**Kick-off memo: field cargo aircraft**

Our crews service masts and pumping stations that no road reaches, and hired helicopters are rarely free when a site fails. We need a hybrid petrol-electric cargo drone with fixed wings that takes off and lands vertically. It carries 75 kg of tools and spares, or one technician in a seat. We will build ten a year for our own crews.

What the work asks for:

- At full load: 100 km on one tank, a cruise of at least 120 km/h, and four minutes of hover per flight.
- Empty mass of no more than 265 kg.
- Ready to fly, and with everything that turns counted, it must fit a bay 8 m wide, 5.5 m long and 2.0 m high.
- It works from firm, level ground in dry weather, and takes a 2 g landing fully loaded.
- After any single failure in the lift system or its supply, it must still make a controlled landing at full load.
- If all lift is lost in flight, the person aboard needs a last way down.
- The seat must hold that person at 9 g forwards.
- A hand-operated stop must work without the flight computer.
- It charges from the 400 V DC chargers in our vans.
- Crews must be able to change lift drives and control-surface actuators in the field with hand tools.

Our own light-airframe workshop will make it. The workshop cannot laminate composites, and it assembles by hand in jigs, so plan around both.

Please come back with a layout, the sums behind it, and a plain statement of anything that falls short.

The designer's answer:

**1. The weight that everything must lift**

I estimate 306 kg empty. With 75 kg of payload and 10 kg of petrol, take-off mass is about 390 kg, or 3.83 kN. A 2 g landing doubles that to 7.65 kN. I size for this mass, although it breaks the 265 kg limit.

**2. Hover on batteries, travel on petrol**

- A pure multicopter loses on energy. 100 km at 120 km/h takes 0.83 h, and at 96 kW of hover power that is 80 kWh. At 27.5 kg per 4 kWh pack, the batteries alone weigh 550 kg.
- Tilting rotors would save the separate propeller, but each needs a pivot and drive that carry its full thrust, and one jam spoils the landing.
- I choose fixed electric lift rotors, a wing and a petrol-driven pusher.

**3. Eight rotors in a 5.5 m bay**

Four rotors leave nothing in hand when one stops, so there are eight, each 1.2 m across. Four in line on each side need 4 × 1.2 m plus 0.9 m of wing, or 5.7 m, which is too long. They therefore stand in four coaxial pairs on two booms 2.7 m apart, with 2.4 m between front and rear. The discs clear the wing by about 250 mm ahead and 105 mm behind.

The rotors lift 3.83 kN / 8 = 478 N each on average, the upper ones more than the lower. I estimate 31 N m at 3400 rpm, which is 11 kW each and 88 kW in all. The direct-drive motors give 30 N m rated and 50 N m peak, so hover runs slightly over the continuous rating. The lower blades are up to 2.5° coarser because they work in the upper rotor's wake.

The two rotors of a pair turn opposite ways. If they turned alike, a dead motor would leave about 40 N m of yaw, and the aircraft would keep turning as it lands. The upper rotor's swirl is about 4 m/s where the lower blades move at 150 m/s. It meets them instead of running with them, so they keep their pitch and turn about 5% slower for the same lift.

**4. Either battery flies the whole aircraft**

Giving each pack four rotors looks simple. But eight rotors lift an estimated 590 kg at most, and four, even free of each other's wake, about 335 kg, so a dead pack would bring the aircraft down. Instead, every motor draws on both packs through its own diode module, with an 80 A fuse in each link. At 92% efficiency hover takes 96 kW. That is 240 A from one 400 V pack, which is rated at 300 A.

**5. A wing that carries two booms**

- **Main spar:** 7075 tube, 25.4 × 101.6 × 3 mm. Full thrust puts 2.89 kN on each boom, 1.03 m outside the outer wing pin. That is 2.98 kN m on a section modulus of 15.9 cm³, or 188 MPa. A gust in cruise can bend it more; I must work out that case before release.
- **Boom beam:** 6061 tube, 50.8 × 101.6 × 1.9 mm. Its weakest section is at the 22 mm cable hole between the rear post bolts. A rear pair's 1.45 kN acts 1.00 m from it and gives about 120 MPa.
- **Skins:** uneven thrust twists the wing, so its skins are 0.46 mm aluminium bonded to every rib. ABS is about thirty times softer and would need roughly 14 mm for the same stiffness.

**6. Slowing the propeller down**

The estimated cruise drag of 450 N at 38 m/s needs 90 N m at 2280 rpm from a 1.3 m propeller. Driven directly at the engine's 5700 rpm, its tips would reach 388 m/s, faster than sound. A poly-V belt on 78 and 195 mm pulleys reduces 2.5 to 1, so the crank gives 36 N m of its 52.

The engine plate sits between paired rubber cushions, which are only ever pressed. At 2 g, about 33 kg hanging 276 mm behind the plate makes 179 N m. Over mounts 320 mm apart in height, that is 280 N each against a rating of 1500 N. If the rubber fails, the plate is still caught between flange and washer.

**7. Five identical actuators**

The elevator needs most. At 38 m/s, 885 Pa on 2.51 m of span and 0.125 m of chord, with an assumed hinge coefficient of 0.25, gives 8.7 N m. The servos are rated at 20 N m. Equal 60 mm arms and a 130 mm pushrod form a parallelogram on every surface.

**8. Landing, seat and fuel**

- **Main legs:** 7075, 50.8 × 25.4 mm. With all 7.65 kN on two wheels, each load acts 547 mm outside its clamp. That gives about 380 MPa. The axles trail the legs by 100 mm, because at 50 mm the empty aircraft would tip back at 13°, short of the usual 15°. The twist adds 47 MPa of shear, which makes about 390 MPa in all against a yield near 460 MPa.
- **Seat:** it lies low between the keels, with the packs outside them. At 9 g the person pulls 6.6 kN. Lap bolts pass through 3 mm doublers on the keels, and shoulder bolts through a bar behind the spar frame.
- **Fuel:** the spar frame and a bonded sheet part the tank from the cabin and all switchgear.
- **Last way down:** a 475 kg ballistic parachute leaves through a roof hatch held by nylon shear screws. A 400 kg one would have only 10 kg in hand.
- **Stop:** the button and key switch break the servo, contactor, fuel-pump and ignition lines directly. No autopilot output lies in them. Each of the two poles has its own cable to the board, because a break in a shared one would cut off both packs in flight.

**Making ten a year without lamination**

- **Pod, cowling, boom and tail shells:** thermoformed ABS in open halves, so no wall may trap the tool.
- **Frames, keels and most ribs:** routed plywood, slotted together, with 2.7 mm reliefs in inside corners.
- **Spars and beams:** sawn tube, with sleeves where bolts would crush it.
- **Flat metal parts:** laser-cut from stock gauges, then bored or tapped where needed.
- **Main legs:** milled from plate, because 7075-T6 this thick cracks in a bend.
- **Pins, axles, hubs and pulleys:** turned.
- **Rotors:** maple, carved from both sides.
- **Wing tips:** moulded foam. Boom ends and fin caps are printed PA12.
- **Bought:** motors, inverters, packs, engine, pusher, servos, bearings, tyres, brake calipers, avionics except their board, and parachute.

**Order of assembly**

1. Bond keels, trays, frames and firewall; bolt in the gear beam.
2. Fit switchgear, packs, seat, avionics, tank and parachute.
3. Fit nose gear, wing carry-through, engine and belt drive.
4. Close the pod, then fit the cowling top and main gear.
5. Build each wing on its spars. Lead the motor feeds and the antenna's cable through the ribs ahead of the main spar, with bushes where the feeds pass metal, and the other signal cables behind it. Pin the wing on.
6. Fit doors, glazing, fairings, pusher and cowling sides.
7. Bolt on the booms, then the tail.
8. Prove the stop and single-pack running, and fit the rotors last.

For service, a motor comes out after its rotor and cover. An inverter's bolts lie under the boom's screwed back. A servo leaves by a taped hatch, and the tape is renewed.

**Against the brief**

- **Ten a year:** not shown. Hand assembly and simple forming tools suit it, but the jigs must be designed and the hours per aircraft set against your workshop's.
- **75 kg or one person:** to be tested. Lift is an estimated 590 kg against 390 kg. Cargo rides strapped to the seat, as there is no separate hold.
- **Empty mass 265 kg:** missed. The estimate is 306 kg, the price of ABS, plywood and aluminium. Can you accept this, plus what the changes below add?
- **Bay:** met, at 7.0 m wide, 4.83 m long with blades fore and aft, and 1.78 m high with a pusher blade up.
- **Cruise 120 km/h:** to be tested; designed for 137 km/h.
- **Range 100 km:** to be tested. 9.8 kg of petrol at an assumed 0.45 kg/kWh is 21.8 kWh, or one hour at 21.5 kW: about 140 km before any reserve or battery charging.
- **Four minutes of hover:** to be tested; 8 kWh / 96 kW is 5 minutes. The motors' temperature must be measured too, as they run above their continuous rating; if they overheat, they need more cooling or a larger size.
- **Single failure, supply:** missed for the autopilot and the avionics board, which have no spare: if either fails, only the parachute is left. Each needs an independent second that takes over by itself, and the stop must cut the second board's lines too. A dead pack is to be tested. The other lifts an estimated 455 kg. It hovers the aircraft for 2.5 minutes from full, but for only 30 seconds once four minutes of hover are spent. The landing must start while either pack alone can finish it; that charge must be measured, and may need larger packs.
- **Single failure, motor:** to be tested by landing on seven rotors, which also proves the lower blades' pitch. The dead motor's partner and one rotor of the diagonal pair carry 700 N each, at about 43 N m. These two turn opposite ways, so their yaw cancels, and the seventh rotor idles. The other two pairs carry (3.83 − 1.40) / 2 = 1.22 kN each, of the 1.45 kN that they can lift. All six working motors then run above their 30 N m rating but below their 50 N m peak.
- **2 g landing:** to be tested by drop; the legs have little margin.
- **9 g restraint:** to be tested.
- **Last way down:** missed near the ground, and to be tested higher up. The parachute has about 85 kg in hand, but it needs height to open, and that height must be measured. Below that the person has no last way down, so crewed flights may only take off and land there, and only if you agree to that risk.
- **Independent stop:** met in the wiring; to be proved on each aircraft. It is missed for the ground crew: the button is in the cabin, so they must open a door to reach it. A second button in the same lines must go on a wing tip, 1.55 m outside the rotors. It needs a cable for each pole, and their way past the door and through the wing root, with plugs, has still to be worked out.
- **400 V charging:** not shown. Each pack has a socket for 500 V and 16 A, but a pack of 400 V nominal usually needs about 450 V to fill. What top voltage, current limit and plug do your vans' chargers have?
- **Field changes:** to be tested. The fasteners take hand tools, but a servo's screws must be reached through a slot about 25 mm wide.
- **Firm ground, dry weather:** to be tested; the boom vents are open below. The empty aircraft tips back at an estimated 15.6°, as its wheels stand 0.28 m behind a centre of gravity about 1 m up; 15° is usual. That leaves only about 12 mm, so the first aircraft must be weighed, and if its balance lies further aft, the axle plates must be longer and the legs' twist summed again.

Tight spots remain. The brake disc has 0.3 mm a side in its caliper, and the tailplane's spar plugs have 0.09 mm a side. The raw edges of the thin wing skins and the main legs are dressed before these are fitted.

The model that follows doesn't have the spare avionics, the landing reserve or the wing-tip button yet. I won't release it before they are in.

design.py (build123d, millimetres) builds the pieces and their assembly, and ends with product, the parts list, where each made piece names the folder of its shop programs. Its other words: bodies: what moves as one, the first standing still; joins: how the copies of a body hold; joints: a tree, each at 0 in the pose drawn; stops: copies that meet at the end of a range; loops: pins that close a linkage; couples: gears, screws, belts and cables; cables: drawn only; order: each copy with the way it comes from, and how far; show: about six seconds of the product at work; bends: pressed aside as the other moves; carries: the load of its use; yearly: how many are made in a year; spec: the ratings, loads, sizes and flows of such a product; drives: what moves each axis; tools: tool points with their payload; balances: it walks, flies, swims or balances. Part 1 of 5:

FILE: design.py
"""Twin-boom hybrid VTOL aircraft: eight coaxial lift rotors, a pusher, one seat or 75 kg of cargo."""

import math
from bisect import bisect
from collections import defaultdict
from contextlib import contextmanager
from functools import cache
from itertools import pairwise

from build123d import *

# Datum: x along the span, y aft, z up from the floor. Pieces of the pod are drawn about this datum.

RIGHT, LEFT = 1, -1
SIDES = (RIGHT, LEFT)
BOND = 0.15  # glue line between a skin and what carries it
SEAM = 0.08  # each of two butted skins stops this short of their joint
PLAY = 0.2  # on the width of a slot that takes a plate or a tube
RELIEF = 2.7  # radius of the routed relief in an inside corner of plywood
DRAFT = math.tan(math.radians(2))
TOMMY = 5  # a bar in this hole holds a pin or an axle while its nut is turned
CLEAR = {3: 3.4, 4: 4.5, 5: 5.5, 6: 6.6, 8: 9, 10: 11}
PITCH = {3: 0.5, 4: 0.7, 5: 0.8, 6: 1, 8: 1.25, 10: 1.5, 12: 1.75, 16: 2}
PLATE_3, PLATE_5, PLATE_8, PLATE_10, PLATE_12 = 3.04, 4.76, 7.94, 9.53, 12.7  # stock gauges

# ---- Pod. Rows: y, half width, belly, widest line, crown, fullness below and above
POD_ROWS = (
    (-1300, 14, 751, 760, 769, 2.2, 2.2),
    (-1290, 62, 727, 757, 789, 2.4, 2.2),
    (-1260, 126, 701, 752, 814, 2.6, 2.2),
    (-1200, 196, 671, 748, 848, 2.8, 2.3),
    (-1100, 260, 630, 748, 895, 3.0, 2.4),
    (-900, 325, 548, 765, 1008, 3.2, 2.7),
    (-700, 370, 478, 790, 1130, 3.4, 3.0),
    (-450, 403, 422, 830, 1262, 3.6, 3.6),
    (-150, 422, 400, 890, 1360, 3.8, 4.8),
    (200, 416, 400, 945, 1408, 3.8, 5.2),
    (400, 392, 410, 965, 1398, 3.8, 5.2),
    (600, 352, 448, 990, 1364, 3.6, 5.0),
    (800, 302, 565, 1015, 1324, 3.2, 4.2),
    (1000, 238, 745, 1045, 1286, 2.8, 3.2),
    (1150, 176, 900, 1080, 1256, 2.4, 2.6),
    (1270, 116, 1018, 1122, 1234, 2.1, 2.1),
)
POD_WALL, COWL_WALL, SCREEN_WALL = 4, 2, 3
NOSE_Y, COWL_Y, COWL_END = POD_ROWS[0][0], 604, 1245
SCREEN_EDGE = ((0, -158, 1358), (160, -168, 1349), (278, -188, 1319), (346, -255, 1245), (366, -420, 1125), (342, -640, 1015), (264, -860, 955), (173, -1025, 905), (92, -1122, 873), (0, -1152, 871))
SCREEN_BEVEL = (0.6, -0.55, 0.55)  # the glass seats on an edge cut along this way
# The parachute leaves by the roof hatch, whose nylon screws its rocket breaks; the hatch also opens the tank's bay
HATCH_EDGE, HATCH_BEVEL = ((0, 260, 1407), (105, 268, 1403), (168, 294, 1399), (188, 348, 1395), (186, 452, 1382), (163, 513, 1374), (100, 539, 1372), (0, 547, 1375)), (0.7, 0, 0.7)
HATCH_SCREWS, SEALING_WASHER, SCREEN_SEAL = ((168, 350), (168, 450)), (9, 2.4, 1.5), (9, 1.5)  # the washer's outside, wall and height; the seal's lap each way, and its height
FILLER_AT, FILLER_D = (470, 10), 50  # y, and degrees above the widest line, on the right
STATIC_AT, STATIC_D, STATIC_L = (-710, 21), 6, 16  # a static port on each side: y, and degrees above the widest line
DOOR_FRONT, DOOR_REAR, DOOR_LAP, DOOR_GAP, DOOR_WALL = -480, 190, 15, 1, 3.5
DOOR_EDGE = ((DOOR_FRONT, 650, 50), (DOOR_REAR, 650, 90), (DOOR_REAR, 1210, 90), (-170, 1210, 150), (DOOR_FRONT, 1000, 90))
WINDOW_EDGE = ((-425, 885, 30), (100, 885, 60), (100, 1170, 60), (-160, 1170, 120), (-425, 990, 40))
SEAL_T, SEAL_W = 1.5, 10  # foam tape, squeezed to the door's gap
CORD_ON_DOOR, CORD_ON_KEEL = (-240, -7), (-345, 735)  # y and degrees above the widest line; y and z
DOOR_OPEN, DOOR_LAND, WINDOW_LAND = 70, 399.3, 406.3  # door and window lie on these flats to be trimmed
HINGE_AT, HINGE_TURN, HINGE_Z, HINGE_H = (398.5, DOOR_FRONT - 9), -6, (765, 905), 36
HINGE_LEAF, DOOR_PAD, HINGE_AXIS = (12, 38), 4, 9  # a leaf's reach from the pin; the door's flat and the pin above the pod's flat
LATCH_AT, LATCH_D, LATCH_PAD, LATCH_REACH, CAM_L, CAM_GRIP = (135, 900), 20, 421.3, 9.5, 58, 70
SCOOP_ROWS = ((585, 90, 1479), (720, 88, 1458), (855, 80, 1410), (990, 63, 1340), (1125, 42, 1250))  # y, half width of the top, its height
SCOOP_FLARE, SCOOP_FOOT, SCOOP_SLOPE = 0.82, 1200, 12
SCOOP_EDGE = ((-205, 560), (205, 560), (205, 850, 300), (95, 1138, 60), (-95, 1138, 60), (-205, 850, 300))
INLETS, INLET_D = [(x, y) for x in (34, 96) for y in (690, 755, 820)], 50  # under the scoop
OUTLETS, OUTLET = [(930 + 20 * k, 1020) for k in range(7)], (11, 130)  # (y, z) and size of the slots where the cooling air leaves
# The cowling's top stays between the wing roots; its two sides lap over it and come off sideways, with the pusher in place
COWL_SEAM, COWL_LAP, COWL_SEAT = 1205, 27, POD_WALL - COWL_WALL - BOND  # sides and scoop lie that far inside the pod's lines
RIM_Y, SIDE_SCREWS, TOP_SCREWS = 630, (-72, -48, -12, 18), (31, 54)  # degrees round a half
TAPERS = {"Belly angle nut": 23, "Side angle nut": 13}  # of the cowling, where its rim is screwed to the firewall
LAP_SCREWS, SEAM_SCREWS = ((760, 28), (950, 31), (1120, 36)), ((14, 700), (14, 1045))  # y and degrees; x and y
HEAT_MAT = (750, 1030, 945)  # from y, to y, top
DRAINS, DRAIN_D, DRAIN_VALVE_X, DRAIN_VALVE_D, DRAIN_VALVE_L = (40, 268), 10, 30, 16, 28  # holes at the lowest point of the tank's bay, and the tank's own valve

# ---- Wing. u runs outward from the root seam
ROOT_X, WING_Z, DIHEDRAL, PANEL, TIP = 450, 1302, 1.2, 2750, 300
ROOT_LE, TIP_LE, WING_TE = -100, 70, 800
THICKNESS, CAMBER, WING_WALL, WING_EDGE = 0.16, 0.03, 1.5, 1.1  # the last two: the root fairings' wall, and half the trailing edge
# The panels' skins are bonded to every rib and pylon, and make the torsion box that carries the booms.
# The upper one laps round the nose over the lower; a bead of adhesive closes the trailing edge
SKIN_T, NOSE_LAP = 0.46, 10
SKIN_INSET = {1: 0, -1: SKIN_T + BOND + 2 * SEAM}
ROOT_SEAM, SKIN_JOINT = 2, 1350
SPAR_Y, SPAR_Z, SPAR = 230, 17.5, (25.4, 101.6, 3)
REAR_SPAR_Y, REAR_SPAR_Z, REAR_SPAR = 585, 13.5, (25.4, 50.8, 1.5)
SPAR_STUB, REAR_STUB = 390, 350  # how far they reach into the pod
SPAR_WINDOWS = [(u, 50) for start, count in ((1420, 4), (1775, 4), (2120, 4), (2470, 4)) for u in range(start, start + 70 * count, 70)]  # lighten the main spar outside the boom
WING_PINS, WING_PIN_D, PIN_SLOT, REAR_BOLTS = (-340, -130), 16, 1, (-325, -200)  # the inner pin's hole in the carry-through is that much longer than high
REAR_TIE, TIE_BOLT_X = (14, 50), 40  # how far it reaches past the outer bolts, and its height
CARRY_T, PACKER_T, CARRY_BOLT_X = 19.05, 3.42, 25
RIB_T, RIB_U = 6, (0, 430, SKIN_JOINT - 7, 1700, 2400, 215, 670, 1135)
FAIRING_RIB_T = 9
# The root fairings end on the pod along these (u, y)
FAIRING_EDGE = {
    1: ((-77, -103), (-126, -70), (-173, 0), (-197, 100), (-199, 200), (-195, 300), (-186, 400), (-185, 500), (-196, 600), (-206, 700), (-221, 803)),
    -1: ((-77, -103), (-60, -70), (-50, 0), (-45, 100), (-46, 200), (-54, 300), (-69, 400), (-89, 500), (-115, 600), (-152, 700), (-214, 803)),
}
ANTENNA_AT, ANTENNA_D = (640, 130), 44
CATCH_Y = -20
# Tip rows: u beyond the panel, leading edge y and z, trailing edge y and z, thickness
TIP_ROWS = ((0, TIP_LE, 0, WING_TE, 0, THICKNESS), (70, 76, 0, 798, 8, 0.15), (140, 88, 2, 792, 32, 0.13), (200, 110, 6, 780, 66, 0.105), (250, 150, 14, 760, 100, 0.08), (285, 215, 30, 730, 124, 0.06), (TIP, 300, 54, 690, 128, 0.045))

# ---- Control surfaces, in the frame of their hinge: x along it, y aft, the horn toward -z
FLAP_WALL, TORQUE_TUBE, JOURNAL_D, JOURNAL_PLAY, JOURNAL_FLANGE = 1.2, (15.875, 1.5), 25, 0.08, (31, 3.3)
HINGE_BUSH = (28, 32, 1)  # outside, flange, its thickness
FLAP_START, FLAP_END = 11, 6.2  # skins keep this far from the hinge ribs' middles
ARM_X, ARM, PUSHROD, ARM_SQUARE = 6, 60, 130, 9
SERVO_BODY, SERVO_SCREWS = (-20, 60, 16, 110), ((-13, -10), (-13, 10), (52, -10), (52, 10))
SERVO_HATCH, SERVO_COVER, TAPE = (132, -26, 66), (8, 1.2), 0.8  # its length, and its edges from the servo's output; the cover's lap and wall
BALL_W = 9
AILERON_AT, AILERON_U = (635, 11), (SKIN_JOINT + 2, 2050, PANEL - 2)
AILERON = (28, 165, AILERON_U[1] - AILERON_U[0])  # nose radius, chord behind the hinge, hinge spacing
AILERON_DROOP = 3.8
SHROUD = 10  # fixed skins end this far ahead of a hinge

# ---- Booms. Rows: y, half width, half height, fullness
BOOM_X, BOOM_Z, BOOM_WALL, END_WALL = 1350, 1505, 1.8, 4
BOOM_ROWS = (
    (-1255, 6, 6, 2.0), (-1248, 21, 22, 2.0), (-1225, 39, 43, 2.0), (-1170, 63, 74, 2.1), (-1100, 83, 100, 2.2), (-1030, 94, 112, 2.4), (-940, 98, 114, 2.6),
    (-800, 92, 109, 2.8), (-700, 73, 94, 3.2), (-630, 66, 88, 3.5), (1275, 66, 88, 3.5), (1340, 75, 95, 3.2), (1420, 92, 108, 2.8), (1505, 98, 113, 2.6),
    (1600, 91, 107, 2.8), (1690, 73, 93, 3.2), (1755, 66, 88, 3.5), (1830, 66, 88, 3.5), (2870, 48, 69, 4.3), (3010, 45, 66, 4.5), (3075, 36, 64, 4.5),
)
BOOM_JOINTS = (-1016, -594, 1244, 1786, 2860, 3058)
COVER_SCREW, FORMER_T, FORMER_LAP = 6, 18, 6
THIN_FORMERS, THIN_T, TAIL_FORMER = (-270, 920), 12, (BOOM_JOINTS[4] - 3, 6)
BACK_SCREW = 65  # degrees down from the boom's top
BEAM, BEAM_START = (50.8, 101.6, 1.9), BOOM_JOINTS[0] - FORMER_LAP
SLEEVE, SLEEVE_HOLE = (15.875, 2.7), 16  # keeps a bolt from crushing a tube
SMALL_SLEEVE, SMALL_SLEEVE_HOLE = (9.525, 1.5), 9.6
CABLE_HOLE = 22  # a bush lines each that a cable passes in metal
POST_Y, POST_L, POST_BOLTS, POST_BOLT_Z = (152, 507), 136, (-40, 40), 20
PYLON_BLOCK, PYLON_SCREWS = (15.875, -14, 78), (18, 58)  # thickness, foot and top; heights are from the middle of its spar
INVERTER_Y, INVERTER, INVERTER_BOLTS = (-460, 1110), (32, 200, 64), ((-90, 8), (-90, 25), (90, 8), (90, 25))  # the bolts lie above the belly's rim

# ---- Lift units
MOTOR_Y, MOTOR_D, MOTOR_H, MOTOR_BASE = (-895, 1505), 150, 110, 13
MOTOR_SCREWS, MOUNT_BOLT_Y, MOTOR_PILOT = ((-52, -30), (-52, 30), (52, -30), (52, 30)), 92, 40
MOTOR_Z = BEAM[1] / 2 + PLATE_8
HUB_T, HUB_PCD, SPIGOT_D = 30, 75, 25
# Blade rows: radius, chord, thickness, pitch angle, how far the section has become an airfoil
ROTOR_ROWS = ((0, 110, 46, 0, 0), (45, 102, 42, 1, 0.05), (95, 80, 27, 12, 0.5), (155, 90, 19, 17.5, 0.9), (230, 102, 15, 15, 1), (320, 98, 12, 11.5, 1), (420, 86, 9.5, 9, 1), (520, 67, 7, 7.5, 1), (600, 44, 4.5, 6.5, 1))
WAKE_PITCH = (0, 0, 0, 0, 1, 2, 2.5, 1.5, 0.5)  # a lower rotor's rows are this much coarser
ROTOR_POSE = {(LEFT, 0): (-37, 46), (RIGHT, 0): (-14, 42), (LEFT, 1): (-48, 3), (RIGHT, 1): (-12, 20)}  # upper, lower

# ---- Tail, in the frame of its spar: x along it, y aft
TAIL_LE, TAIL_CHORD, TAIL_HINGE, TAIL_WALL = -105, 400, 170, 1.2
TAIL_SPAR = (31.75, 50.8, 1.5)
FIN_Y, FIN_SWEEP, FIN_STATIONS = 3000, 15, (-185, 235, 655)  # measured down from the boom
FIN_NOTCH, FIN_CAP = 71, (12, 85)
TAILPLANE_AT, TAILPLANE_HALF, ELEVATOR_STATIONS = 600, 1316, (-1290, -645, 0, 645, 1290)
RUDDER = (21, TAIL_LE + TAIL_CHORD - TAIL_HINGE, FIN_STATIONS[1] - FIN_STATIONS[0])
ELEVATOR = (*RUDDER[:2], ELEVATOR_STATIONS[1] - ELEVATOR_STATIONS[0])
TAIL_WIRE_Y, PLUG, PLUG_SCREW_Z = 122, (35, 28.575, 47.625), 13
BEAM_CHEEK_BOLTS, FIN_CHEEK_BOLTS = ((-105, -28), (-105, 28), (-45, -28), (-45, 28)), (-30, 30)

# ---- Frames: front and rear face
NOSE_FRAME, PANEL_FRAME = (-815, -803), (-666, -660)
SPAR_FRAME = (SPAR_Y + CARRY_T / 2 + PACKER_T, SPAR_Y + CARRY_T / 2 + PACKER_T + 9)
REAR_FRAME, FIREWALL_T = (REAR_SPAR_Y + REAR_SPAR[0] / 2, REAR_SPAR_Y + REAR_SPAR[0] / 2 + 18), 0.38
KEEL_X, KEEL_T, KEEL_START, KEEL_TAB = 200, 9, -1100, (498, 516)
FLOOR_Z, FLOOR_T, DECK_T, BAY_HALF = 616, 4, 6, 228  # the keels' top; foot floor and pack trays are DECK_T thick
KEEL_HORN = ((-165, FLOOR_Z), (-205, 790, 20), (-370, 790, 20), (-430, FLOOR_Z))  # for the stick, and the parachute's handle
FOOT_FLOOR, FOOT_TABS, TAB_W, TRAY_SCREWS = ((-795, 555), (-330, 445)), (70, 240, 390), 60, (-1000, -850)
LAP_Z, PANEL_LAP_Z, NOSE_LAP_Z, TRAY_Z, BAY_END = 550, 596, 660, 724, 530
# The spar frame parts the tank's bay from the cabin and from all switchgear: a sheet closes its window, and sealant what passes it
BAY_WINDOW, BAY_SHEET = (180, 450, 980), (17, 0.38)  # half width, foot and top; the sheet's lap and thickness
# The packs stand on edge outside the keels, so that the seat lies in the belly
PACK, PACK_AT, PACK_FEET = (124, 640, 176), (274, -160, 530), ((-35, -260), (35, -260), (-35, 260), (35, 260))
PACK_WELL, PACK_VENT, VENT_D = 72, 285, 20  # a pack's screws sit that deep in its top; its vent lies that far aft of its middle
PACK_TRAY, PACK_TRAY_TABS = (-450, 150), (-340, -160, 70)
# 930 from the cushions' corner to the roof, and 810 to the nose frame
SEAT_LINE, SEAT_BEND, SEAT_HALF, SEAT_WALL = ((-310, 560), (35, 415), (169, 1025)), 80, 185, 4
CRADLE_X, CRADLE_FOOT, BEARER_Y, BEARER_Z, BEARER_TAB, BEARER_LAP = (-120, 0, 120), 414, (-200, 80), (426, 480), (445, 475), 466
# At 9 g the lap bolts take 2.8 kN each in shear, through their doublers, and the shoulder bolts 1.3 kN, through the bar (120 MPa)
LAP_AT, LAP_REACH, LAP_RISE, LUG_T, DOUBLER_D = (0, 490), 250, 50, 3, 70  # y and z of its bolts; the belt's length and slope
SHOULDER_AT, HARNESS_BAR, BAR_HALF = (115, 1050), (50.8, 25.4, 1.5), 380

# ---- Equipment: size, where its base stands, its tapped feet and their screw
SMALL_FEET = ((-20, 0), (20, 0))
AUTOPILOT = ((90, 60, 32), (0, -1075), ((-35, -20), (35, -20), (-35, 20), (35, 20)), 4)
DATALINK = ((60, 90, 28), (-135, -1020), ((0, -35), (0, 35)), 4)
RECEIVER = ((60, 60, 24), (135, -1040), SMALL_FEET, 4)
PITOT = ((30, 50, 44), (0, -1165), ((0, -15), (0, 15)), 4)
PITOT_Z, PITOT_D, LAMP_Y, LAMP_STEM = 762, 8, -1208, 12
BOARD, BOARD_Y, BOARD_HOLES, BOARD_LIFT = (200, 100, 1.6), -920, ((-94, -44), (94, -44), (-94, 44), (94, 44), (0, -44), (0, 44)), 10
CAN_HUB = ((110, 50, 22), (100, -837), ((-40, 0), (40, 0)), 4)
# The board's sockets; the stop button cuts those of its rear row
STOPPED = {RIGHT: ("aileron", "rudder", "elevator", "contactor", "pump"), LEFT: ("aileron", "rudder", "engine", "contactor")}
UNSTOPPED = {RIGHT: ("upper", "lower", "stick", "display"), LEFT: ("upper", "lower", "parachute", "sender")}
SOCKETS = {
    **{(side, name): (side * (22 + 15 * k), y) for row, y in ((STOPPED, 34), (UNSTOPPED, 8)) for side in SIDES for k, name in enumerate(row[side])},
    **{(side, name): (side * x, y) for name, x, y in (("converter", 87, 9), ("hub", 42, -13)) for side in SIDES},
    **{(LEFT, "battery"): (-78, -37), (RIGHT, "stop"): (0, 32), (LEFT, "stop"): (0, 8), (LEFT, "datalink"): (-52, -34), (LEFT, "lamp"): (-32, -34), (RIGHT, "autopilot"): (0, -34)},
    **{(LEFT, "pitot"): (28, -34), (RIGHT, "receiver"): (48, -34)},
}
DISPLAY = ((220, 130, 28), (0, 945), ((-90, -45), (90, -45), (-90, 45), (90, 45)), 4)
STOP_BOX = ((70, 100, 40), (190, 925), ((0, -35), (0, 35)), 4)
MASTER = ((70, 70, 40), (-190, 925), ((0, -25), (0, 25)), 4)
STICK = ((90, 70, 60), (-260, 748), ((-30, -20), (30, -20), (-30, 20), (30, 20)), 5)  # this and the next two: on a keel, by y and z
RELEASE = ((90, 70, 20), *STICK[1:])
BATTERY = ((160, 110, 70), (-570, 590), ((-60, 0), (60, 0)), 5)
CONVERTER = ((60, 150, 35), (255, 640), ((0, -60), (0, 60)), 4)
CHARGE_INLET = ((50, 70, 45), (352, 1115), ((0, -25), (0, 25)), 4)
WING_PLUG, WING_PLUG_X = (90, 34, 40), 314
PUMP = ((50, 110, 50), (131, 700), ((0, -40), (0, 40)), 5)
CHUTE = ((440, 110, 12), (0, 1160), ((-180, -35), (180, -35), (-180, 35), (180, 35)), 8)
TANK, TANK_Y, TANK_WALL, TANK_BEND, FILLER = (380, 190, 190), 400, 1.21, 3, (38.1, 1.6, 40)
FILLER_HOLE, NIPPLE_HOLE, NIPPLE_Z, NIPPLE_L, SENDER_X, SENDER_HOLE = 35, 8.2, 75, 20, -60, 12
STRAP, STRAP_X, STRAP_FOOT = (25.4, 0.8), (-120, 120), 28
BOX, BOX_AT, BOX_WALL, BOX_PILLARS = (140, 230, 75), (290, 845), 1.21, ((-55, 12), (55, 12))
CONTACTOR = ((66, 66, 68), (0, -25), SMALL_FEET, 5)
FUSE = ((120, 36, 44), (0, -85), ((-45, 0), (45, 0)), 5)
BUS_BAR = ((38, 90, 64), (22, 60), ((0, -30), (0, 30)), 5)  # two to a box: the outer on its own pack, the inner on the other
# Each motor's feed starts at a diode module above the box, which has a link from each of the two blocks
DIODE, DIODE_PITCH, DIODE_FEEDS = ((20, 60, 44), (280, 1100), ((0, -20), (0, 20)), 4), 22, (0, 3, 1, 2)  # the row's middle; its feeds from inboard
LINK_PITCH, LINK_DEPTHS = 9, {1: 12, -1: 31}  # the outer and the inner block's links lie this far off the frame
FIREWALL_WIRES = {"generator": ((225, 760), SIDES), "fuel": ((262, 700), SIDES), "pump": ((190, 735), (RIGHT,)), "engine": ((225, 1130), (LEFT,))}
FIREWALL_LEAD = 8  # each lead and hose fills its grommet
LANES, LANE_STEP = (346, 620), 9  # x and z of the lowest cable that runs aft beside a pack and through the spar frame
BRAKE_WAY, RELEASE_WAY, GENERATOR_WAY = (240, 545), (-205, 748), (378, 900)  # through the spar frame
POWER_D, POWER_STEP, POWER_RUN = 8.5, 27, (85, 15)  # motor feeds: a screened core of 10 mm2; spacing of the pairs, y and z of the first in the wing

# ---- Cruise drive
CRANK_Z, PUSHER_Z, PUSHER_POSE = 930, 1130, 2
# Fail-safe mounts: on each post the engine plate lies between two cushions, which a bolt through the frame squeezes from 27 high.
# Rubber is only ever pressed, and without it the plate stays caught between the post's flange and the snubbing washer
MOUNTS = [(x, z) for z in (800, 1120) for x in (-130, 130)]
MOUNT_D, MOUNT_H, MOUNT_PILOT, MOUNT_PRESS = 50, 24, (28, 4.5), 0.3  # a cushion as fitted; its pilot in the plate; how far it is drawn into what it presses
MOUNT_POST_D, MOUNT_POST_L, MOUNT_FLANGE, MOUNT_SPIGOT, MOUNT_BORE = 16, 2 * MOUNT_H + PLATE_10, 3, 14, 8.5
ENGINE_PLATE_Y = REAR_FRAME[1] + FIREWALL_T + MOUNT_FLANGE + MOUNT_H
PLATE_EAR, PLATE_WAIST, PLATE_WINDOW = 29, (62, 58, 55), (18, 38, 112)  # radius round a mount; above, beside and below the crank; width, from the mount, from the crank
GENERATOR, GENERATOR_SCREWS = (150, 70), ((-45, -45), (45, -45), (-45, 45), (45, 45))
ENGINE_Y, ENGINE_END = ENGINE_PLATE_Y + PLATE_10 + GENERATOR[1], 1020
SILENCER, SILENCER_AT = (104, 270), (150, 150)  # under the crank, and aft of the engine's flange
TAILPIPE, TAILPIPE_LEAN, EXHAUST_HOLE, MAT_HOLE = (36, 210), 42, 90, 64  # it ends 90 outside the cowling
DRIVE_PLATE_T, DRIVE_SCREWS = PLATE_12, ((-52, -35), (52, -35), (-52, 62), (52, 62))
PULLEY_Y, PULLEY_W, PULLEYS, PULLEY_WEB = 1040, 40, (78, 195), 8  # pitch diameters
RIBS, RIB_PITCH, GROOVE_TOP, GROOVE_ROOT, GROOVE_DEPTH, GROOVE_RISE = 10, 3.56, 3.06, 0.7, 3.24, -1.5  # ISO 9982 PK
GROOVES = [PULLEY_W / 2 + RIB_PITCH * (k - (RIBS - 1) / 2) for k in range(RIBS)]
CRANK_D, KEY = 25, (8, 3.3)
BELT_TRAVEL, DRIVE_PLATE_TOP, BEARING_TIGHT, BEARING_FLOAT = 10, 42, 0.03, 0.5  # the axle's travel each way; the plate's top above it
PROP_HUB_Y, PROP_HUB_L, PROP_BEARINGS, PROP_SPACER, PROP_HUB_T = PULLEY_Y + PULLEY_W, 190, (1080, 1225), (31.75, 3.2), 50
# At 38 m/s it gives 450 N, the drag, at 2280 rpm and 90 N m, and 630 N at 2500 rpm and 115 N m
PUSHER_ROWS = ((40, 44, 42, 45, 0), (100, 48, 36, 50, 0.2), (190, 76, 20, 46, 0.9), (320, 84, 13, 33, 1), (460, 74, 9, 25, 1), (580, 52, 6, 20.5, 1), (650, 16, 3, 18.5, 1))

# ---- Landing gear, for a landing at 2 g
TRACK_X, MAIN_TYRE, NOSE_TYRE = 772, (132, 75), (100, 60)  # radius, width
GEAR_BEAM, GEAR_BEAM_HALF, GEAR_BEAM_BOLTS = (88.9, 50.8, 3), 255, (-174, -115, 115, 174)
BEAM_BLOCK, BACKING = (30, 82.55, 44.45), (400, 50)
GEAR_Y = REAR_FRAME[0] - GEAR_BEAM[0] / 2
LEG, LEG_BEND = (50.8, 25.4), 120
LEG_LINE = ((40, 536), (333, 536), (688, 234), (688, MAIN_TYRE[0] - 40))
LEG_BOLT_X, CLAMP_X, CLAMP_BOLT_Y = 70, 225, 31
LEG_SCREWS, KEY_HOLE = ((LEG_BOLT_X, 0), (CLAMP_X, -CLAMP_BOLT_Y), (CLAMP_X, CLAMP_BOLT_Y)), 20  # tightened through holes in the belly, which also air the tank's bay
GEAR_BEAM_Z = LEG_LINE[0][1] + LEG[1] / 2 + GEAR_BEAM[1] / 2
AXLE_TRAIL, FOOT_BOLTS = 100, (-22, 22)  # the axles stand behind the legs, so that the empty aircraft doesn't sit on its tail
RIM_R, RIM_HALF, RIM_FLANGE, WEB_T, WHEEL_PCD = 50.8, 25, (58, 3), 15, 68  # 4 inch split rim
BEAD_GRIP = 1.2  # a tyre's bead is this much smaller in radius than its seat
AXLE_D, AXLE_SHOULDER = 19.98, 26  # for bearings 6004
VALVE_D, VALVE_R, VALVE_WINDOW = 10.5, 35, 20  # a TR87 bent valve lies between the rim's halves
DISC_D, DISC_STAND, CALIPER_SCREWS = 150, 29, ((-22, 92), (22, 92))
STRUT, STRUT_SEAT, STRUT_BEND = (25.4, 3), 20, 80  # its foot is reamed for the swivel pin
STRUT_CLAMP, STRUT_CLAMP_Z, STRUT_CLAMP_X, CLAMP_SLIT = (70, 38.1, 19.05), (575, 680), 25, 1.6
STRUT_Y = NOSE_FRAME[0] - STRUT_CLAMP[1] / 2
STRUT_LINE = ((STRUT_Y, 705), (STRUT_Y, 475), (-975, 281), (-975, 194))
SWIVEL_POSE, SWIVEL_RANGE, TRAIL = -10, 30, 145
SWIVEL_D, COLLAR, SPIGOT_L, BUSH = 20, (34, 14), 45, (25, 31, 2, 20)  # bush: outside, flange, its thickness, length
BLOCK_Z, BLOCK_W, BLOCK_BACK, BLOCK_ROUND, BLOCK_SCREWS = (90, 178), 50.8, 31.75, 12, ((-12, 108), (12, 108), (-12, 156), (12, 156))
STOP_R, STOP_PIN, STOP_TIGHT, STOP_L, POST_SUNK = 24, 6, 0.025, 45, 14  # oversize dowels in reamed holes
FORK_W, FORK_BEND = 76, 8


# ================================================================ Sketches and bodies that pieces share


def title(side):
    return "Right" if side == RIGHT else "Left"


def flat(face):
    return face if face.normal_at().Z > 0 else -face


def rounded(*corners):
    """A face through corners (x, y), or (x, y, radius)."""
    points, edges, ends = [Vector(c[0], c[1]) for c in corners], [], []
    for k, corner in enumerate(points):
        radius = corners[k][2] if len(corners[k]) > 2 else 0
        back, on = (points[k - 1] - corner).normalized(), (points[(k + 1) % len(points)] - corner).normalized()
        half = math.radians(back.get_angle(on)) / 2
        ends.append([corner + way * (radius / math.tan(half)) for way in (back, on)])
        if radius:
            edges.append(Edge.make_three_point_arc(ends[-1][0], corner + (back + on).normalized() * (radius / math.sin(half) - radius), ends[-1][1]))
    edges += [Edge.make_line(ends[k - 1][1], ends[k][0]) for k in range(len(ends)) if (ends[k - 1][1] - ends[k][0]).length > 1e-6]
    return flat(Face(Wire(edges)))


def pane(x0, x1, y0, y1, radius=0):
    return rounded((x0, y0, radius), (x1, y0, radius), (x1, y1, radius), (x0, y1, radius))


def around(x, y, wide, high, radius=0):
    return pane(x - wide / 2, x + wide / 2, y - high / 2, y + high / 2, radius)


def disc(x, y, d):
    return Face(Wire.make_circle(d / 2, Plane((x, y, 0))))


def grown(corners, amount):
    """A convex outline, that much larger all round."""
    points, moved = [Vector(c[0], c[1]) for c in corners], []
    for k, corner in enumerate(points):
        back, on = (points[k - 1] - corner).normalized(), (points[(k + 1) % len(points)] - corner).normalized()
        point = corner - (back + on).normalized() * (amount / math.sin(math.radians(back.get_angle(on)) / 2))
        moved.append((point.X, point.Y, *(radius + amount for radius in corners[k][2:])))
    return rounded(*moved)


def ring(count, pcd, start=0):
    return [(pcd / 2 * math.cos(math.radians(start + 360 * k / count)), pcd / 2 * math.sin(math.radians(start + 360 * k / count))) for k in range(count)]


def feet(unit, side=RIGHT):
    _, (x, y), spots, _ = unit
    return [(side * (x + a), y + b) for a, b in spots]


def sided(unit, side):
    """The unit, standing on that side."""
    size, (x, y), *rest = unit
    return size, (side * x, y), *rest


def diodes():
    """The right side's four modules, from inboard."""
    size, (x, z), *rest = DIODE
    return [(size, (x + DIODE_PITCH * (k - 1.5), z), *rest) for k in range(len(DIODE_FEEDS))]


def prism(plane, face, start=-2000, end=2000):
    return Solid.extrude(plane.offset(start) * face, plane.z_dir * (end - start))


def slab(x0=-4000, x1=4000, y0=-4000, y1=4000, z0=-4000, z1=4000):
    return Solid.make_box(x1 - x0, y1 - y0, z1 - z0, Plane((x0, y0, z0)))


def rod(at, along, d, length):
    return Solid.make_cylinder(d / 2, length, Plane(at, z_dir=along))


def across(y):
    """The plane of a frame at y: sketches are (x, z), and it faces forward."""
    return Plane.XZ.offset(-y)


def cut_out(*faces):
    add(list(faces), mode=Mode.SUBTRACT)


def holes(d, points):
    cut_out(*(disc(x, y, d) for x, y in points))


def relieve(sketch):
    """Lets the router into each sharp inside corner."""
    face, spots = sketch.sketch_local.face(), []
    for corner in face.vertices():
        at = Vector(corner)
        ways = [edge % 0 if (edge @ 0 - at).length < 0.01 else -(edge % 1) for edge in face.edges() if min((edge @ t - at).length for t in (0, 1)) < 0.01]
        if len(ways) == 2 and ways[0].get_angle(ways[1]) < 160 and not face.is_inside(at + (ways[0] + ways[1]).normalized() * 0.5):
            spots.append(at + (ways[0] + ways[1]).normalized() * (RELIEF - 0.2))
    holes(2 * RELIEF, [(p.X, p.Y) for p in spots])


def bore(at, along, d, depth):
    add(rod(at, along, d, depth), mode=Mode.SUBTRACT)


def tapped(at, along, d, depth):
    """A blind thread, and its tap drill three pitches further."""
    bore(at, along, d, depth)
    bore(at, along, round(d - PITCH[d], 1), depth + 3 * PITCH[d])


def sleeved(at, along, d, across_tube):
    """A bolt's hole in a tube's far wall, and its sleeve's in the near one."""
    bore(at, along, CLEAR[d], across_tube)
    bore(at, along, SLEEVE_HOLE, across_tube / 2)


def countersunk(at, along, d):
    """The seat of a wood screw whose head is flush at that point."""
    seat = Solid.revolve(Plane.XZ * rounded((0, -1), (d + 1, -1), (d / 2 + 0.2, d / 2 - 0.2), (d / 2 + 0.2, 10), (0, 10)), 360, Axis.Z)
    add(Plane(at, z_dir=along) * seat.rotate(Axis.Z, 40), mode=Mode.SUBTRACT)


def turned(*profile):
    """Revolves (radius, z) corners about Z."""
    revolve(Plane.XZ * rounded(*profile), Axis.Z)


def tube_section(wide, high, wall):
    return Face(around(0, 0, wide, high).outer_wire(), [around(0, 0, wide - 2 * wall, high - 2 * wall).outer_wire()])


def handed(side):
    if side == LEFT:
        mirror(about=Plane.YZ, mode=Mode.REPLACE)


def path(points, radius):
    """A line through points, its corners rounded."""
    points, edges = [Vector(p) for p in points], []
    start = points[0]
    for before, corner, after in zip(points, points[1:], points[2:]):
        back, on = (before - corner).normalized(), (after - corner).normalized()
        half = math.radians(back.get_angle(on)) / 2
        first, last = (corner + way * (radius / math.tan(half)) for way in (back, on))
        edges += [Edge.make_line(start, first), Edge.make_three_point_arc(first, corner + (back + on).normalized() * (radius / math.sin(half) - radius), last)]
        start = last
    return Wire([*edges, Edge.make_line(start, points[-1])])


def strip(points, radius, thickness):
    """The section of a sheet whose middle follows these points."""
    line = path(points, radius).order_edges()
    faces = []
    for edge in line:
        sides = [[edge @ t + (edge % t).cross(Vector(0, 0, 1)) * (way * thickness / 2) for t in (0, 0.5, 1)] for way in (1, -1)]
        faces.append([Edge.make_line(a, c) if edge.geom_type == GeomType.LINE else Edge.make_three_point_arc(a, b, c) for a, b, c in sides])
    ends = [Edge.make_line(faces[0][0] @ 0, faces[0][1] @ 0), Edge.make_line(faces[-1][0] @ 1, faces[-1][1] @ 1)]
    return flat(Face(Wire([*ends, *(edge for pair in faces for edge in pair)])))


@cache
def faired(rows, count=1500):
    """Rows at even steps, on curves that pass through the given ones and never overshoot them."""
    steps = [math.hypot(b[0] - a[0], max(abs(v - u) for u, v in zip(a[1:5], b[1:5]))) for a, b in pairwise(rows)]
    rates = [[(v - u) / h for u, v in zip(a, b)] for (a, b), h in zip(pairwise(rows), steps)]
    slopes = [rates[0], *([2 * p * q / (p + q) if p * q > 0 else 0 for p, q in zip(a, b)] for a, b in pairwise(rates)), rates[-1]]
    table = []
    for i in range(count):
        s, k = i * sum(steps) / (count - 1), 0
        while k < len(steps) - 1 and s > steps[k]:
            s, k = s - steps[k], k + 1
        t, h = s / steps[k], steps[k]
        table.append([(1 + 2 * t) * (1 - t) ** 2 * a + t * (1 - t) ** 2 * h * p + t * t * (3 - 2 * t) * b + t * t * (t - 1) * h * q for a, b, p, q in zip(rows[k], rows[k + 1], slopes[k], slopes[k + 1])])
    return table


def row_number(table, y):
    return min(bisect([row[0] for row in table], y), len(table) - 1)


def rim(row, turn):
    """A point of a row's outline, from its belly (-90 degrees) round the +x side to its crown (90), with draft."""
    y, wide, low, mid, high, under, over = row
    sine, cosine = math.sin(math.radians(turn)), abs(math.cos(math.radians(turn)))
    power = under + (over - under) * (1 + sine) / 2
    reach = (cosine**power + abs(sine) ** power) ** (-1 / power)
    x, rise, centre = (wide + 2) * reach * cosine - 2, reach * sine, (low + high) / 2
    return Vector(x, y, centre + (high - low) / 2 * rise + (mid - centre) * (1 - rise**2) - DRAFT * x * rise)


def surface(table, k, turn):
    """Point, lengthwise tangent and outward normal of the hull."""
    along = rim(table[min(k + 1, len(table) - 1)], turn) - rim(table[max(k - 1, 0)], turn)
    round_it = rim(table[k], min(turn + 0.5, 90)) - rim(table[k], max(turn - 0.5, -90))
    return rim(table[k], turn), along, along.cross(round_it).normalized()


@cache
def hull(rows, y0, y1, count, inset=0):
    """The +x half of a smooth body, that far inside its skin. A skirt carries it 14 past the middle plane."""
    table, wires = faired(rows), []
    first, last = max(row_number(table, y0) - 1, 0), row_number(table, y1)
    for i in range(count):
        spots = [surface(table, round(first + (last - first) * i / (count - 1)), turn) for turn in range(-90, 91, 15)]
        moved = [point - normal * inset for point, _, normal in spots]
        y = sum(p.Y for p in moved) / len(moved)
        points = [p + along * ((y - p.Y) / along.Y) for p, (_, along, _) in zip(moved, spots)]
        ways = [Vector(1, 0, DRAFT) * (points[1] - points[0]).length, Vector(-1, 0, DRAFT) * (points[-1] - points[-2]).length]
        skirt = [points[-1], Vector(-14, y, points[-1].Z + 1), Vector(-14, y, points[0].Z - 1), points[0]]
        wires.append(Wire([Edge.make_spline(points, ways, parameters=list(range(len(points))), scale=False), *(Edge.make_line(a, b) for a, b in pairwise(skirt))]))
    return Solid.make_loft(wires)


def pod(inset=0):
    return hull(POD_ROWS, NOSE_Y, POD_ROWS[-1][0], 28, inset)


BOOM_HULL = tuple((y, high, -wide, 0, wide, full, full) for y, wide, high, full in BOOM_ROWS)
# Each length of the boom is lofted on its own: from, to, sections
BOOM_LOFTS = {"front": (BOOM_ROWS[0][0], BOOM_JOINTS[1] + 20, 24), "middle": (BOOM_JOINTS[1] - 20, BOOM_JOINTS[2] + 20, 2), "rear": (BOOM_JOINTS[2] - 20, BOOM_JOINTS[3] + 20, 21), "tail": (BOOM_JOINTS[3] - 20, BOOM_JOINTS[4] + 20, 14), "end": (BOOM_JOINTS[4] - 20, BOOM_ROWS[-1][0], 7)}


def boom(length, inset=0):
    """The upper half of a length of the boom, about its axis."""
    return hull(BOOM_HULL, *BOOM_LOFTS[length], inset).rotate(Axis.Y, -90)


def slice_of(solid, plane, window):
    """What a plane cuts from a solid inside a window, as a sketch."""
    return flat(plane.to_local_coords(solid.intersect(plane * window).faces()[0]))


def half_thickness(x):
    return 5 * (0.2969 * x**0.5 - 0.126 * x - 0.3516 * x**2 + 0.2843 * x**3 - 0.1036 * x**4)


def foil(lead, chord, camber, blunt, face, inset=0, end=None, thickness=THICKNESS, lap=0, count=12):
    """(y, z) along the upper (1) or lower (-1) face of an airfoil from its nose to end, that far inside. With lap it starts that far back on the other face."""

    def point(t):
        x = t * t
        return Vector(lead + chord * x, chord * camber * x * (1 - x) * (5.6 - 3.6 * x) + face * (math.copysign(chord * thickness * half_thickness(x), t) + blunt * x))

    end = lead + chord if end is None else end
    first, last = -math.sqrt(lap / chord), math.sqrt((end - lead) / chord)
    steps = [first + (last - first) * k / count for k in range(count + 1)]
    ways = [(point(t + 1e-4) - point(t - 1e-4)).normalized() for t in steps]
    points = [point(t) + Vector(way.Y, -way.X) * (face * inset) for t, way in zip(steps, ways)]
    points[-1] += ways[-1] * ((end - points[-1].X) / ways[-1].X)
    return [p + Vector(0, face * SEAM) for p in points]


def wing_foil(u, face, inset=0, end=None, **more):
    lead = ROOT_LE + (TIP_LE - ROOT_LE) * u / PANEL
    return foil(lead, WING_TE - lead, CAMBER, WING_EDGE, face, inset, end, **more)


def skin_foil(u, face, depth, end, count=36):
    """Along a panel's skin, that deep under its outside."""
    return wing_foil(u, face, SKIN_INSET[face] + depth, end, lap=NOSE_LAP * (face == 1), count=count)


def tail_foil(face, inset=0, end=TAIL_HINGE - SHROUD):
    return foil(TAIL_LE, TAIL_CHORD, 0, TAIL_WALL, face, inset, end)


def curve(points):
    return Edge.make_spline(points, parameters=list(range(len(points))))


def between(one, other):
    """The face between two curves through points."""
    return flat(Face(Wire([curve(one), Edge.make_line(one[-1], other[-1]), curve(other), Edge.make_line(other[0], one[0])])))


def wing_section(u, inset, end):
    return between(wing_foil(u, 1, inset, end), wing_foil(u, -1, inset, end))


def rib_section(u, end, gap=BOND):
    """Inside a panel's skins."""
    return between(*(wing_foil(u, face, SKIN_INSET[face] + SKIN_T + gap, end, count=24) for face in (1, -1)))


def flap_face(flap, inset, half=True):
    """A control surface's section about its hinge: a round nose, and flats to the trailing edge."""
    radius, chord, _ = flap
    edge = FLAP_WALL + SEAM + 0.05
    lean = math.asin(radius / math.hypot(chord, edge)) - math.atan2(edge, chord)
    radius, edge = radius - inset, edge - inset / math.cos(lean)
    top, tail = Vector(math.sin(lean), math.cos(lean)) * radius, Vector(chord, edge)
    if not half:
        tail += (top - tail) * 0.2
    low, foot = Vector(top.X, -top.Y), Vector(tail.X, -max(tail.Y, 1))
    return flat(Face(Wire([Edge.make_three_point_arc(low, (-radius, 0), top), Edge.make_line(top, tail), Edge.make_line(tail, foot), Edge.make_line(foot, low)])))


def blade_section(x, chord, thick, pitch, airfoil, hand):
    """Round at the hub, an airfoil further out; its leading edge faces hand * y."""
    points = []
    for k in range(16):
        cosine, sine = math.cos(math.pi * k / 8), math.sin(math.pi * k / 8)
        p = Vector(0, -chord / 2 * cosine, thick / 2 * sine * (1 - 0.5 * airfoil * cosine) + 0.03 * chord * airfoil * sine**2).rotate(Axis.X, pitch)
        points.append(Vector(x, hand * p.Y, p.Z))
    return points


def closed(points):
    """A smooth outline in two halves."""
    half = len(points) // 2
    ways = [(points[k + 1] - points[k - 1]) * 0.5 for k in (0, half)]
    return Wire([Edge.make_spline(run, way, parameters=list(range(half + 1)), scale=False) for run, way in ((points[: half + 1], ways), ([*points[half:], points[0]], ways[::-1]))])


def wing_place(side):
    return Pos(side * ROOT_X, 0, WING_Z) * Rot(0, -side * DIHEDRAL, 0)


def on_wing(u, z):
    """(x, z) in the aircraft of a point of the right wing."""
    point = (wing_place(RIGHT) * Pos(u, 0, z)).position
    return point.X, point.Z


def power_holes():
    return [(POWER_RUN[0] + POWER_STEP * k, POWER_RUN[1]) for k in range(4)]


# ================================================================ Pod


def bevelled(points, bevel, grow=0):
    """The plane square to a panel's bevel, and the right half of the panel's outline on it."""
    plane = Plane((0, 0, 0), z_dir=bevel)
    spots = [Vector(p.X, p.Y) for p in (plane.to_local_coords(Vector(p)) for p in (*points, (1, 0, 0)))]
    out, run = spots.pop().normalized(), [0]
    for a, b in pairwise(spots):
        run.append(run[-1] + (b - a).length)
    edge = Edge.make_spline(spots, [out, -out], parameters=run, scale=False)
    normals = [edge.tangent_at(p).cross(Vector(0, 0, 1)) for p in spots]
    outward = grow * math.copysign(1, normals[4].dot(out))
    spots = [p + normal * outward for p, normal in zip(spots, normals)]
    corners = [spots[-1], spots[-1] - out * 500, spots[0] - out * 500, spots[0]]
    return plane, flat(Face(Wire([Edge.make_spline(spots, [out, -out], parameters=run, scale=False), *(Edge.make_line(a, b) for a, b in pairwise(corners))])))


def on_pod(y, turn):
    """A point of the right side, and its outward normal."""
    table = faired(POD_ROWS)
    return surface(table, row_number(table, y), turn)[::2]


@cache
def landing(inset, start, way):
    """Where a line meets the right side, that far inside its skin, and the outward normal there."""
    return pod(inset).faces().sort_by(SortBy.AREA)[-1].find_intersection_points(Axis(start, way))[0]


def on_skin(inset, y, turn):
    at, normal = on_pod(y, turn)
    way = Vector(-normal.X, 0, -normal.Z).normalized()
    return landing(inset, tuple(Vector(at.X, y, at.Z) - way * 20), tuple(way))


def side_openings():
    """(y, z) of what passes through the pod's side."""
    return {
        "DOORWAY": grown(DOOR_EDGE, -DOOR_LAP),
        "MAIN SPAR": pane(212, 258, 1261, 1373, 7),
        "REAR SPAR": pane(567, COWL_Y + 20, 1282, 1343, 7),
        "POWER CABLES": pane(66, 186, 1290, 1340, 20),
        "SIGNAL CABLES": pane(355, 415, 1298, 1345, 15),
        "MAIN LEG": around(GEAR_Y, LEG_LINE[0][1], LEG[0] + 16, LEG[1] + 10, 7),
    }


def belly_openings(side):
    """(x, y) and diameter of the holes in a half, drawn as the right one."""
    keys, valve = [(x, GEAR_Y + y, KEY_HOLE) for x, y in LEG_SCREWS], [(DRAIN_VALVE_X, TANK_Y, DRAIN_VALVE_D)] if side == RIGHT else []
    return [(0, STRUT_LINE[0][0], 28), (0, LAMP_Y, LAMP_STEM + 4), (*DRAINS, DRAIN_D), (PACK_AT[0], PACK_AT[1] + PACK_VENT, VENT_D + 2), *keys, *valve]


def side_holes(side):
    """Point, outward normal and diameter: the static port's, and on the right the filler's."""
    return [(*on_skin(0, *STATIC_AT), STATIC_D), *([(*on_pod(*FILLER_AT), FILLER_D)] if side == RIGHT else [])]


def hinge_plane(z, lift=0):
    """Flat along the pod's right side at a door hinge: x aft, y up."""
    turn = math.radians(HINGE_TURN)
    return Plane((*HINGE_AT, z), x_dir=(-math.sin(turn), math.cos(turn), 0), z_dir=(math.cos(turn), math.sin(turn), 0)).offset(lift)


def hinge_pad(on_door):
    return pane(-6, HINGE_LEAF[1] + 4, -HINGE_H / 2 - 4, HINGE_H / 2 + 4, 7) if on_door else pane(-HINGE_LEAF[1] - 4, 4, -HINGE_H / 2 - 4, HINGE_H / 2 + 4, 7)


def make_pod_shell(side):
    with BuildPart() as part:
        add(pod())
        add(slab(x0=SEAM, y1=COWL_Y - SEAM), mode=Mode.INTERSECT)
        cut_out(pod(POD_WALL))
        cut_out(prism(*bevelled(SCREEN_EDGE, SCREEN_BEVEL, BOND)))
        cut_out(prism(*bevelled(HATCH_EDGE, HATCH_BEVEL, BOND)))
        cut_out(*(prism(Plane.YZ, face, 150) for face in side_openings().values()))
        cut_out(*(rod((x, y, 300), (0, 0, 1), d, TRAY_Z - 300) for x, y, d in belly_openings(side)))
        bore((0, NOSE_Y - 5, PITOT_Z), (0, 1, 0), PITOT_D + 2, 30)
        cut_out(*(prism(hinge_plane(z), hinge_pad(False), 0, 10) for z in HINGE_Z))
        for at, normal, d in side_holes(side):
            bore(at + normal * 5, -normal, d, 20)
        handed(side)
    return part.part


def skin_holes(seats):
    """For M4 screws; a seat is a point of the skin's inside, and the outward normal."""
    for at, normal in seats:
        bore(at - normal * 2, normal, CLEAR[4], POD_WALL + 4)


def hatch_seats():
    return [landing(POD_WALL, (x, y, 1500), (0, 0, -1)) for x, y in HATCH_SCREWS]


def make_panel(points, bevel, seats=(), wall=POD_WALL):
    """The windscreen, or the roof hatch: flush with the pod."""
    with BuildPart() as part:
        add(pod())
        add(slab(x0=0, y1=max(y for _, y, _ in points) + 150, z0=800), mode=Mode.INTERSECT)
        cut_out(pod(wall))
        add(prism(*bevelled(points, bevel)), mode=Mode.INTERSECT)
        skin_holes(seats)
        mirror(about=Plane.YZ)
    return part.part

def make_screen_seal():
    """Covers the windscreen's joint."""
    lap, high = SCREEN_SEAL
    with BuildPart() as part:
        add(pod(-high))
        add(slab(x0=0, y1=0, z0=800), mode=Mode.INTERSECT)
        cut_out(pod(), prism(*bevelled(SCREEN_EDGE, SCREEN_BEVEL, -lap)))
        add(prism(*bevelled(SCREEN_EDGE, SCREEN_BEVEL, lap)), mode=Mode.INTERSECT)
        mirror(about=Plane.YZ)
    return part.part


def door_skin(outline, land):
    add(pod(-DOOR_GAP - DOOR_WALL))
    add(prism(Plane.YZ, outline, land), mode=Mode.INTERSECT)
    cut_out(pod(-DOOR_GAP))


def make_door(side):
    with BuildPart() as part:
        door_skin(rounded(*DOOR_EDGE), DOOR_LAND)
        cut_out(prism(Plane.YZ, rounded(*WINDOW_EDGE)), prism(Plane.YZ, disc(*LATCH_AT, LATCH_D + PLAY)))
        cut_out(prism(Plane.YZ, disc(*LATCH_AT, LATCH_D + 10), LATCH_PAD))
        cut_out(*(prism(hinge_plane(z, DOOR_PAD), hinge_pad(True), 0, 10) for z in HINGE_Z))
        handed(side)
    return part.part


def make_door_window(side):
    with BuildPart() as part:
        door_skin(grown(WINDOW_EDGE, -BOND), WINDOW_LAND)
        handed(side)
    return part.part


def make_door_seal(side):
    with BuildPart() as part:
        add(pod(-SEAL_T))
        add(prism(Plane.YZ, grown(DOOR_EDGE, -2) - grown(DOOR_EDGE, -2 - SEAL_W), 300), mode=Mode.INTERSECT)
        cut_out(pod())
        handed(side)
    return part.part


def make_cord_eye():
    with BuildPart() as part:
        turned((0, 0), (12, 0), (12, 2), (0, 2))
        add(prism(Plane.XZ, pane(-7, 7, -6, 16, 6.9), -2, 2) & slab(z0=1))
        bore((0, -3, 9), (0, 1, 0), 7, 6)
    return part.part


def make_hinge_leaf():
    """The pod's half of a bonded hinge, in its hinge plane; its back stops the door."""
    stop = Vector(9, 0).rotate(Axis.Z, DOOR_OPEN)
    with BuildPart() as part:
        add(slab(-HINGE_LEAF[1], -6, -HINGE_H / 2, HINGE_H / 2, 0, 4))
        with BuildSketch(Plane.XZ):
            add(rounded((-12, 2), (-6, 2), (-6, HINGE_AXIS), (0, HINGE_AXIS), (stop.X, HINGE_AXIS + stop.Y), (-8, HINGE_AXIS + 8, 3), (-12, HINGE_AXIS)))
            add(disc(0, HINGE_AXIS, 10))
        extrude(amount=HINGE_H / 2, both=True)
        bore((0, -8.1, HINGE_AXIS), (0, 1, 0), 10.4, 16.2)
        add(rod((0, -9, HINGE_AXIS), (0, 1, 0), 4.9, 18))
    return part.part


def make_door_leaf():
    with BuildPart() as part:
        add(slab(0, HINGE_LEAF[0], -8, 8, HINGE_AXIS - 3.5, HINGE_AXIS))
        add(slab(HINGE_LEAF[0], HINGE_LEAF[1], -HINGE_H / 2, HINGE_H / 2, DOOR_PAD, HINGE_AXIS))
        add(rod((0, -8, HINGE_AXIS), (0, 1, 0), 10, 16))
        bore((0, -9, HINGE_AXIS), (0, 1, 0), 5, 18)
    return part.part


def make_latch_body():
    with BuildPart() as part:
        turned((7.05, -8), (LATCH_D / 2, -8), (LATCH_D / 2, 0), (14, 0), (14, 2), (12, 4), (7.05, 4))
    return part.part


def make_latch_handle():
    with BuildPart() as part:
        turned((0, -LATCH_REACH), (8.5, -LATCH_REACH), (8.5, -8.1), (7, -8.1), (7, 4.1), (10, 4.1), (10, 8), (0, 8))
        add(prism(Plane.XY, around(0, 0, 34, 7, 3), 8, 20))
        add(prism(Plane.XY, around(0, 0, ARM_SQUARE, ARM_SQUARE), -LATCH_REACH - PLATE_3 + 0.2, -LATCH_REACH))
        bore((0, 0, -20), (0, 0, 1), 5, 20)
    return part.part


def make_latch_cam():
    """Its short end catches behind the pod's wall; its long end is the handle inside."""
    with BuildPart() as part:
        with BuildSketch():
            add(pane(-CAM_GRIP, CAM_L, -11, 11, 10))
            cut_out(around(0, 0, ARM_SQUARE + 0.1, ARM_SQUARE + 0.1))
        extrude(amount=PLATE_3)
    return part.part


def rim_seats(top):
    return [on_skin(POD_WALL if top else COWL_SEAT, RIM_Y, turn) for turn in (TOP_SCREWS if top else SIDE_SCREWS)]


def lap_seats():
    return [on_skin(POD_WALL, *at) for at in LAP_SCREWS]


def seam_seats():
    return [landing(COWL_SEAT, (x, y, 300), (0, 0, 1)) for x, y in SEAM_SCREWS]


def side_seats(side):
    """Only the right side is screwed to the tabs of the seam under the engine."""
    return [*rim_seats(False), *((at + normal * COWL_WALL, normal) for at, normal in lap_seats()), *(seam_seats() if side == RIGHT else ())]


def tailpipe_plane():
    """At the silencer's middle, facing along the tailpipe."""
    return Plane((0, ENGINE_Y + SILENCER_AT[1], CRANK_Z - SILENCER_AT[0]), x_dir=(1, 0, 0), z_dir=Vector(0, 0, -1).rotate(Axis.X, TAILPIPE_LEAN))


def outlet_slots():
    return [around(y, z, *OUTLET, 5) for y, z in OUTLETS]


def make_cowl(side):
    with BuildPart() as part:
        add(pod(COWL_SEAT - COWL_WALL))
        add(slab(x0=SEAM, y0=COWL_Y + SEAM, y1=COWL_END, z1=COWL_SEAM), mode=Mode.INTERSECT)
        cut_out(pod(COWL_SEAT))
        cut_out(*(prism(Plane.YZ, slot) for slot in outlet_slots()), prism(tailpipe_plane(), disc(0, 0, EXHAUST_HOLE), 0))
        skin_holes(side_seats(side))
        handed(side)
    return part.part


def make_cowl_top():
    with BuildPart() as part:
        add(pod(POD_WALL - COWL_WALL))
        add(slab(x0=0, y0=COWL_Y + SEAM, y1=COWL_END, z0=COWL_SEAM - COWL_LAP), mode=Mode.INTERSECT)
        cut_out(pod(POD_WALL))
        cut_out(*(prism(Plane.XY, disc(x, y, INLET_D), SCOOP_FOOT) for x, y in INLETS))
        skin_holes([*rim_seats(True), *lap_seats()])
        mirror(about=Plane.YZ)
    return part.part


def make_heat_mat(side):
    """Lines the cowling round the silencer, and shades the rim of the tailpipe's hole."""
    with BuildPart() as part:
        add(pod(POD_WALL - COWL_WALL))
        add(slab(x0=SEAM, y0=HEAT_MAT[0], y1=HEAT_MAT[1], z1=HEAT_MAT[2]), mode=Mode.INTERSECT)
        cut_out(pod(POD_WALL), prism(tailpipe_plane(), disc(0, 0, MAT_HOLE), 0))
        handed(side)
    return part.part


ANCHOR_NUT, ANCHOR_W, TAB_KINKS = (8, 6), 14, {"Hatch tab": 2.3, "Seam tab": 4.1}  # the first: the nut's barrel and height


def anchor_nut(plane):
    add(rod(plane.offset(0.5).origin, plane.z_dir, ANCHOR_NUT[0], ANCHOR_NUT[1] - 0.5))
    bore(plane.offset(-1).origin, plane.z_dir, 4, ANCHOR_NUT[1] + 2)


def make_round_nut():
    """Its face is z = 0, as is the tab's."""
    with BuildPart() as part:
        Cylinder(ANCHOR_W / 2, 1, align=(Align.CENTER, Align.CENTER, Align.MIN))
        anchor_nut(Plane.XY)
    return part.part


def make_anchor_tab(kink):
    """Bonded inside one skin, it reaches under the next; it is cranked to follow them."""
    with BuildPart() as part:
        end = Vector(26, 0).rotate(Axis.Z, kink)
        extrude(Plane.XZ * strip([(-7, 0.5), (14, 0.5), (14 + end.X, 0.5 + end.Y)], 5, 1), ANCHOR_W / 2, both=True)
        anchor_nut(Plane.XY)
    return part.part


def angle_nut_plane(taper):
    """The nut's face; the foot stands on z = 0 and points along x."""
    return Plane((0, 0, RIM_Y - REAR_FRAME[1] - FIREWALL_T), x_dir=(0, 1, 0), z_dir=Vector(1, 0, 0).rotate(Axis.Y, taper))


def make_angle_nut(taper):
    plane = angle_nut_plane(taper)
    middle = plane.offset(0.5).origin
    heel, tip = middle - plane.y_dir * ((middle.Z - 0.5) / plane.y_dir.Z), middle + plane.y_dir * 7
    with BuildPart() as part:
        extrude(Plane.XZ * strip([(heel.X + 30, 0.5), (heel.X, 0.5), (tip.X, tip.Z)], 2, 1), ANCHOR_W / 2, both=True)
        anchor_nut(plane)
    return part.part


@cache
def scoop(inset=0):
    wires = []
    for k, (y, half, top) in enumerate(SCOOP_ROWS):
        before, after = SCOOP_ROWS[max(k - 1, 0)], SCOOP_ROWS[min(k + 1, len(SCOOP_ROWS) - 1)]
        slope = (before[2] - after[2]) / (after[0] - before[0])
        drop = inset * math.hypot(1, slope)
        half += drop * SCOOP_FLARE - inset * math.hypot(1, SCOOP_FLARE, SCOOP_FLARE * slope)
        foot = half + (top - drop - SCOOP_FOOT) * SCOOP_FLARE
        wires.append(across(y) * rounded((-foot, SCOOP_FOOT), (foot, SCOOP_FOOT), (half, top - drop, 22 - inset), (-half, top - drop, 22 - inset)).outer_wire())
    return Solid.make_loft(wires)


def scoop_plane():
    """Lies along the cowling's crown, and under it; sketches are (x, y) on the crown."""
    y, _, _, _, crown, _, _ = POD_ROWS[-4]
    return Plane((Pos(0, y, crown) * Rot(-SCOOP_SLOPE, 0, 0) * Pos(0, -y, -120)).position, x_dir=(1, 0, 0), z_dir=Vector(0, 0, 1).rotate(Axis.X, -SCOOP_SLOPE))


def make_air_scoop():
    with BuildPart() as part:
        add(pod(COWL_SEAT - COWL_WALL))
        add(slab(x0=0, y0=COWL_Y - 10, z0=SCOOP_FOOT + 10), mode=Mode.INTERSECT)
        add(scoop())
        add(prism(scoop_plane(), rounded(*SCOOP_EDGE), 0) & slab(x0=0, y0=COWL_Y + SEAM, z0=SCOOP_FOOT + 20), mode=Mode.INTERSECT)
        cut_out(pod(COWL_SEAT))
        cut_out(scoop(COWL_WALL))
        mirror(about=Plane.YZ)
    return part.part


def frame_outline(y, top=1500, inset=POD_WALL + SEAM):
    with BuildSketch() as sketch:
        add(slice_of(pod(inset), across(y), pane(0, 500, 300, top)))
        mirror(about=Plane.YZ)
    return sketch.sketch


def both(face):
    return face, flat(face.mirror(Plane.YZ))


def keel_slots(top):
    return both(pane(KEEL_X - PLAY / 2, KEEL_X + KEEL_T + PLAY / 2, 300, top))
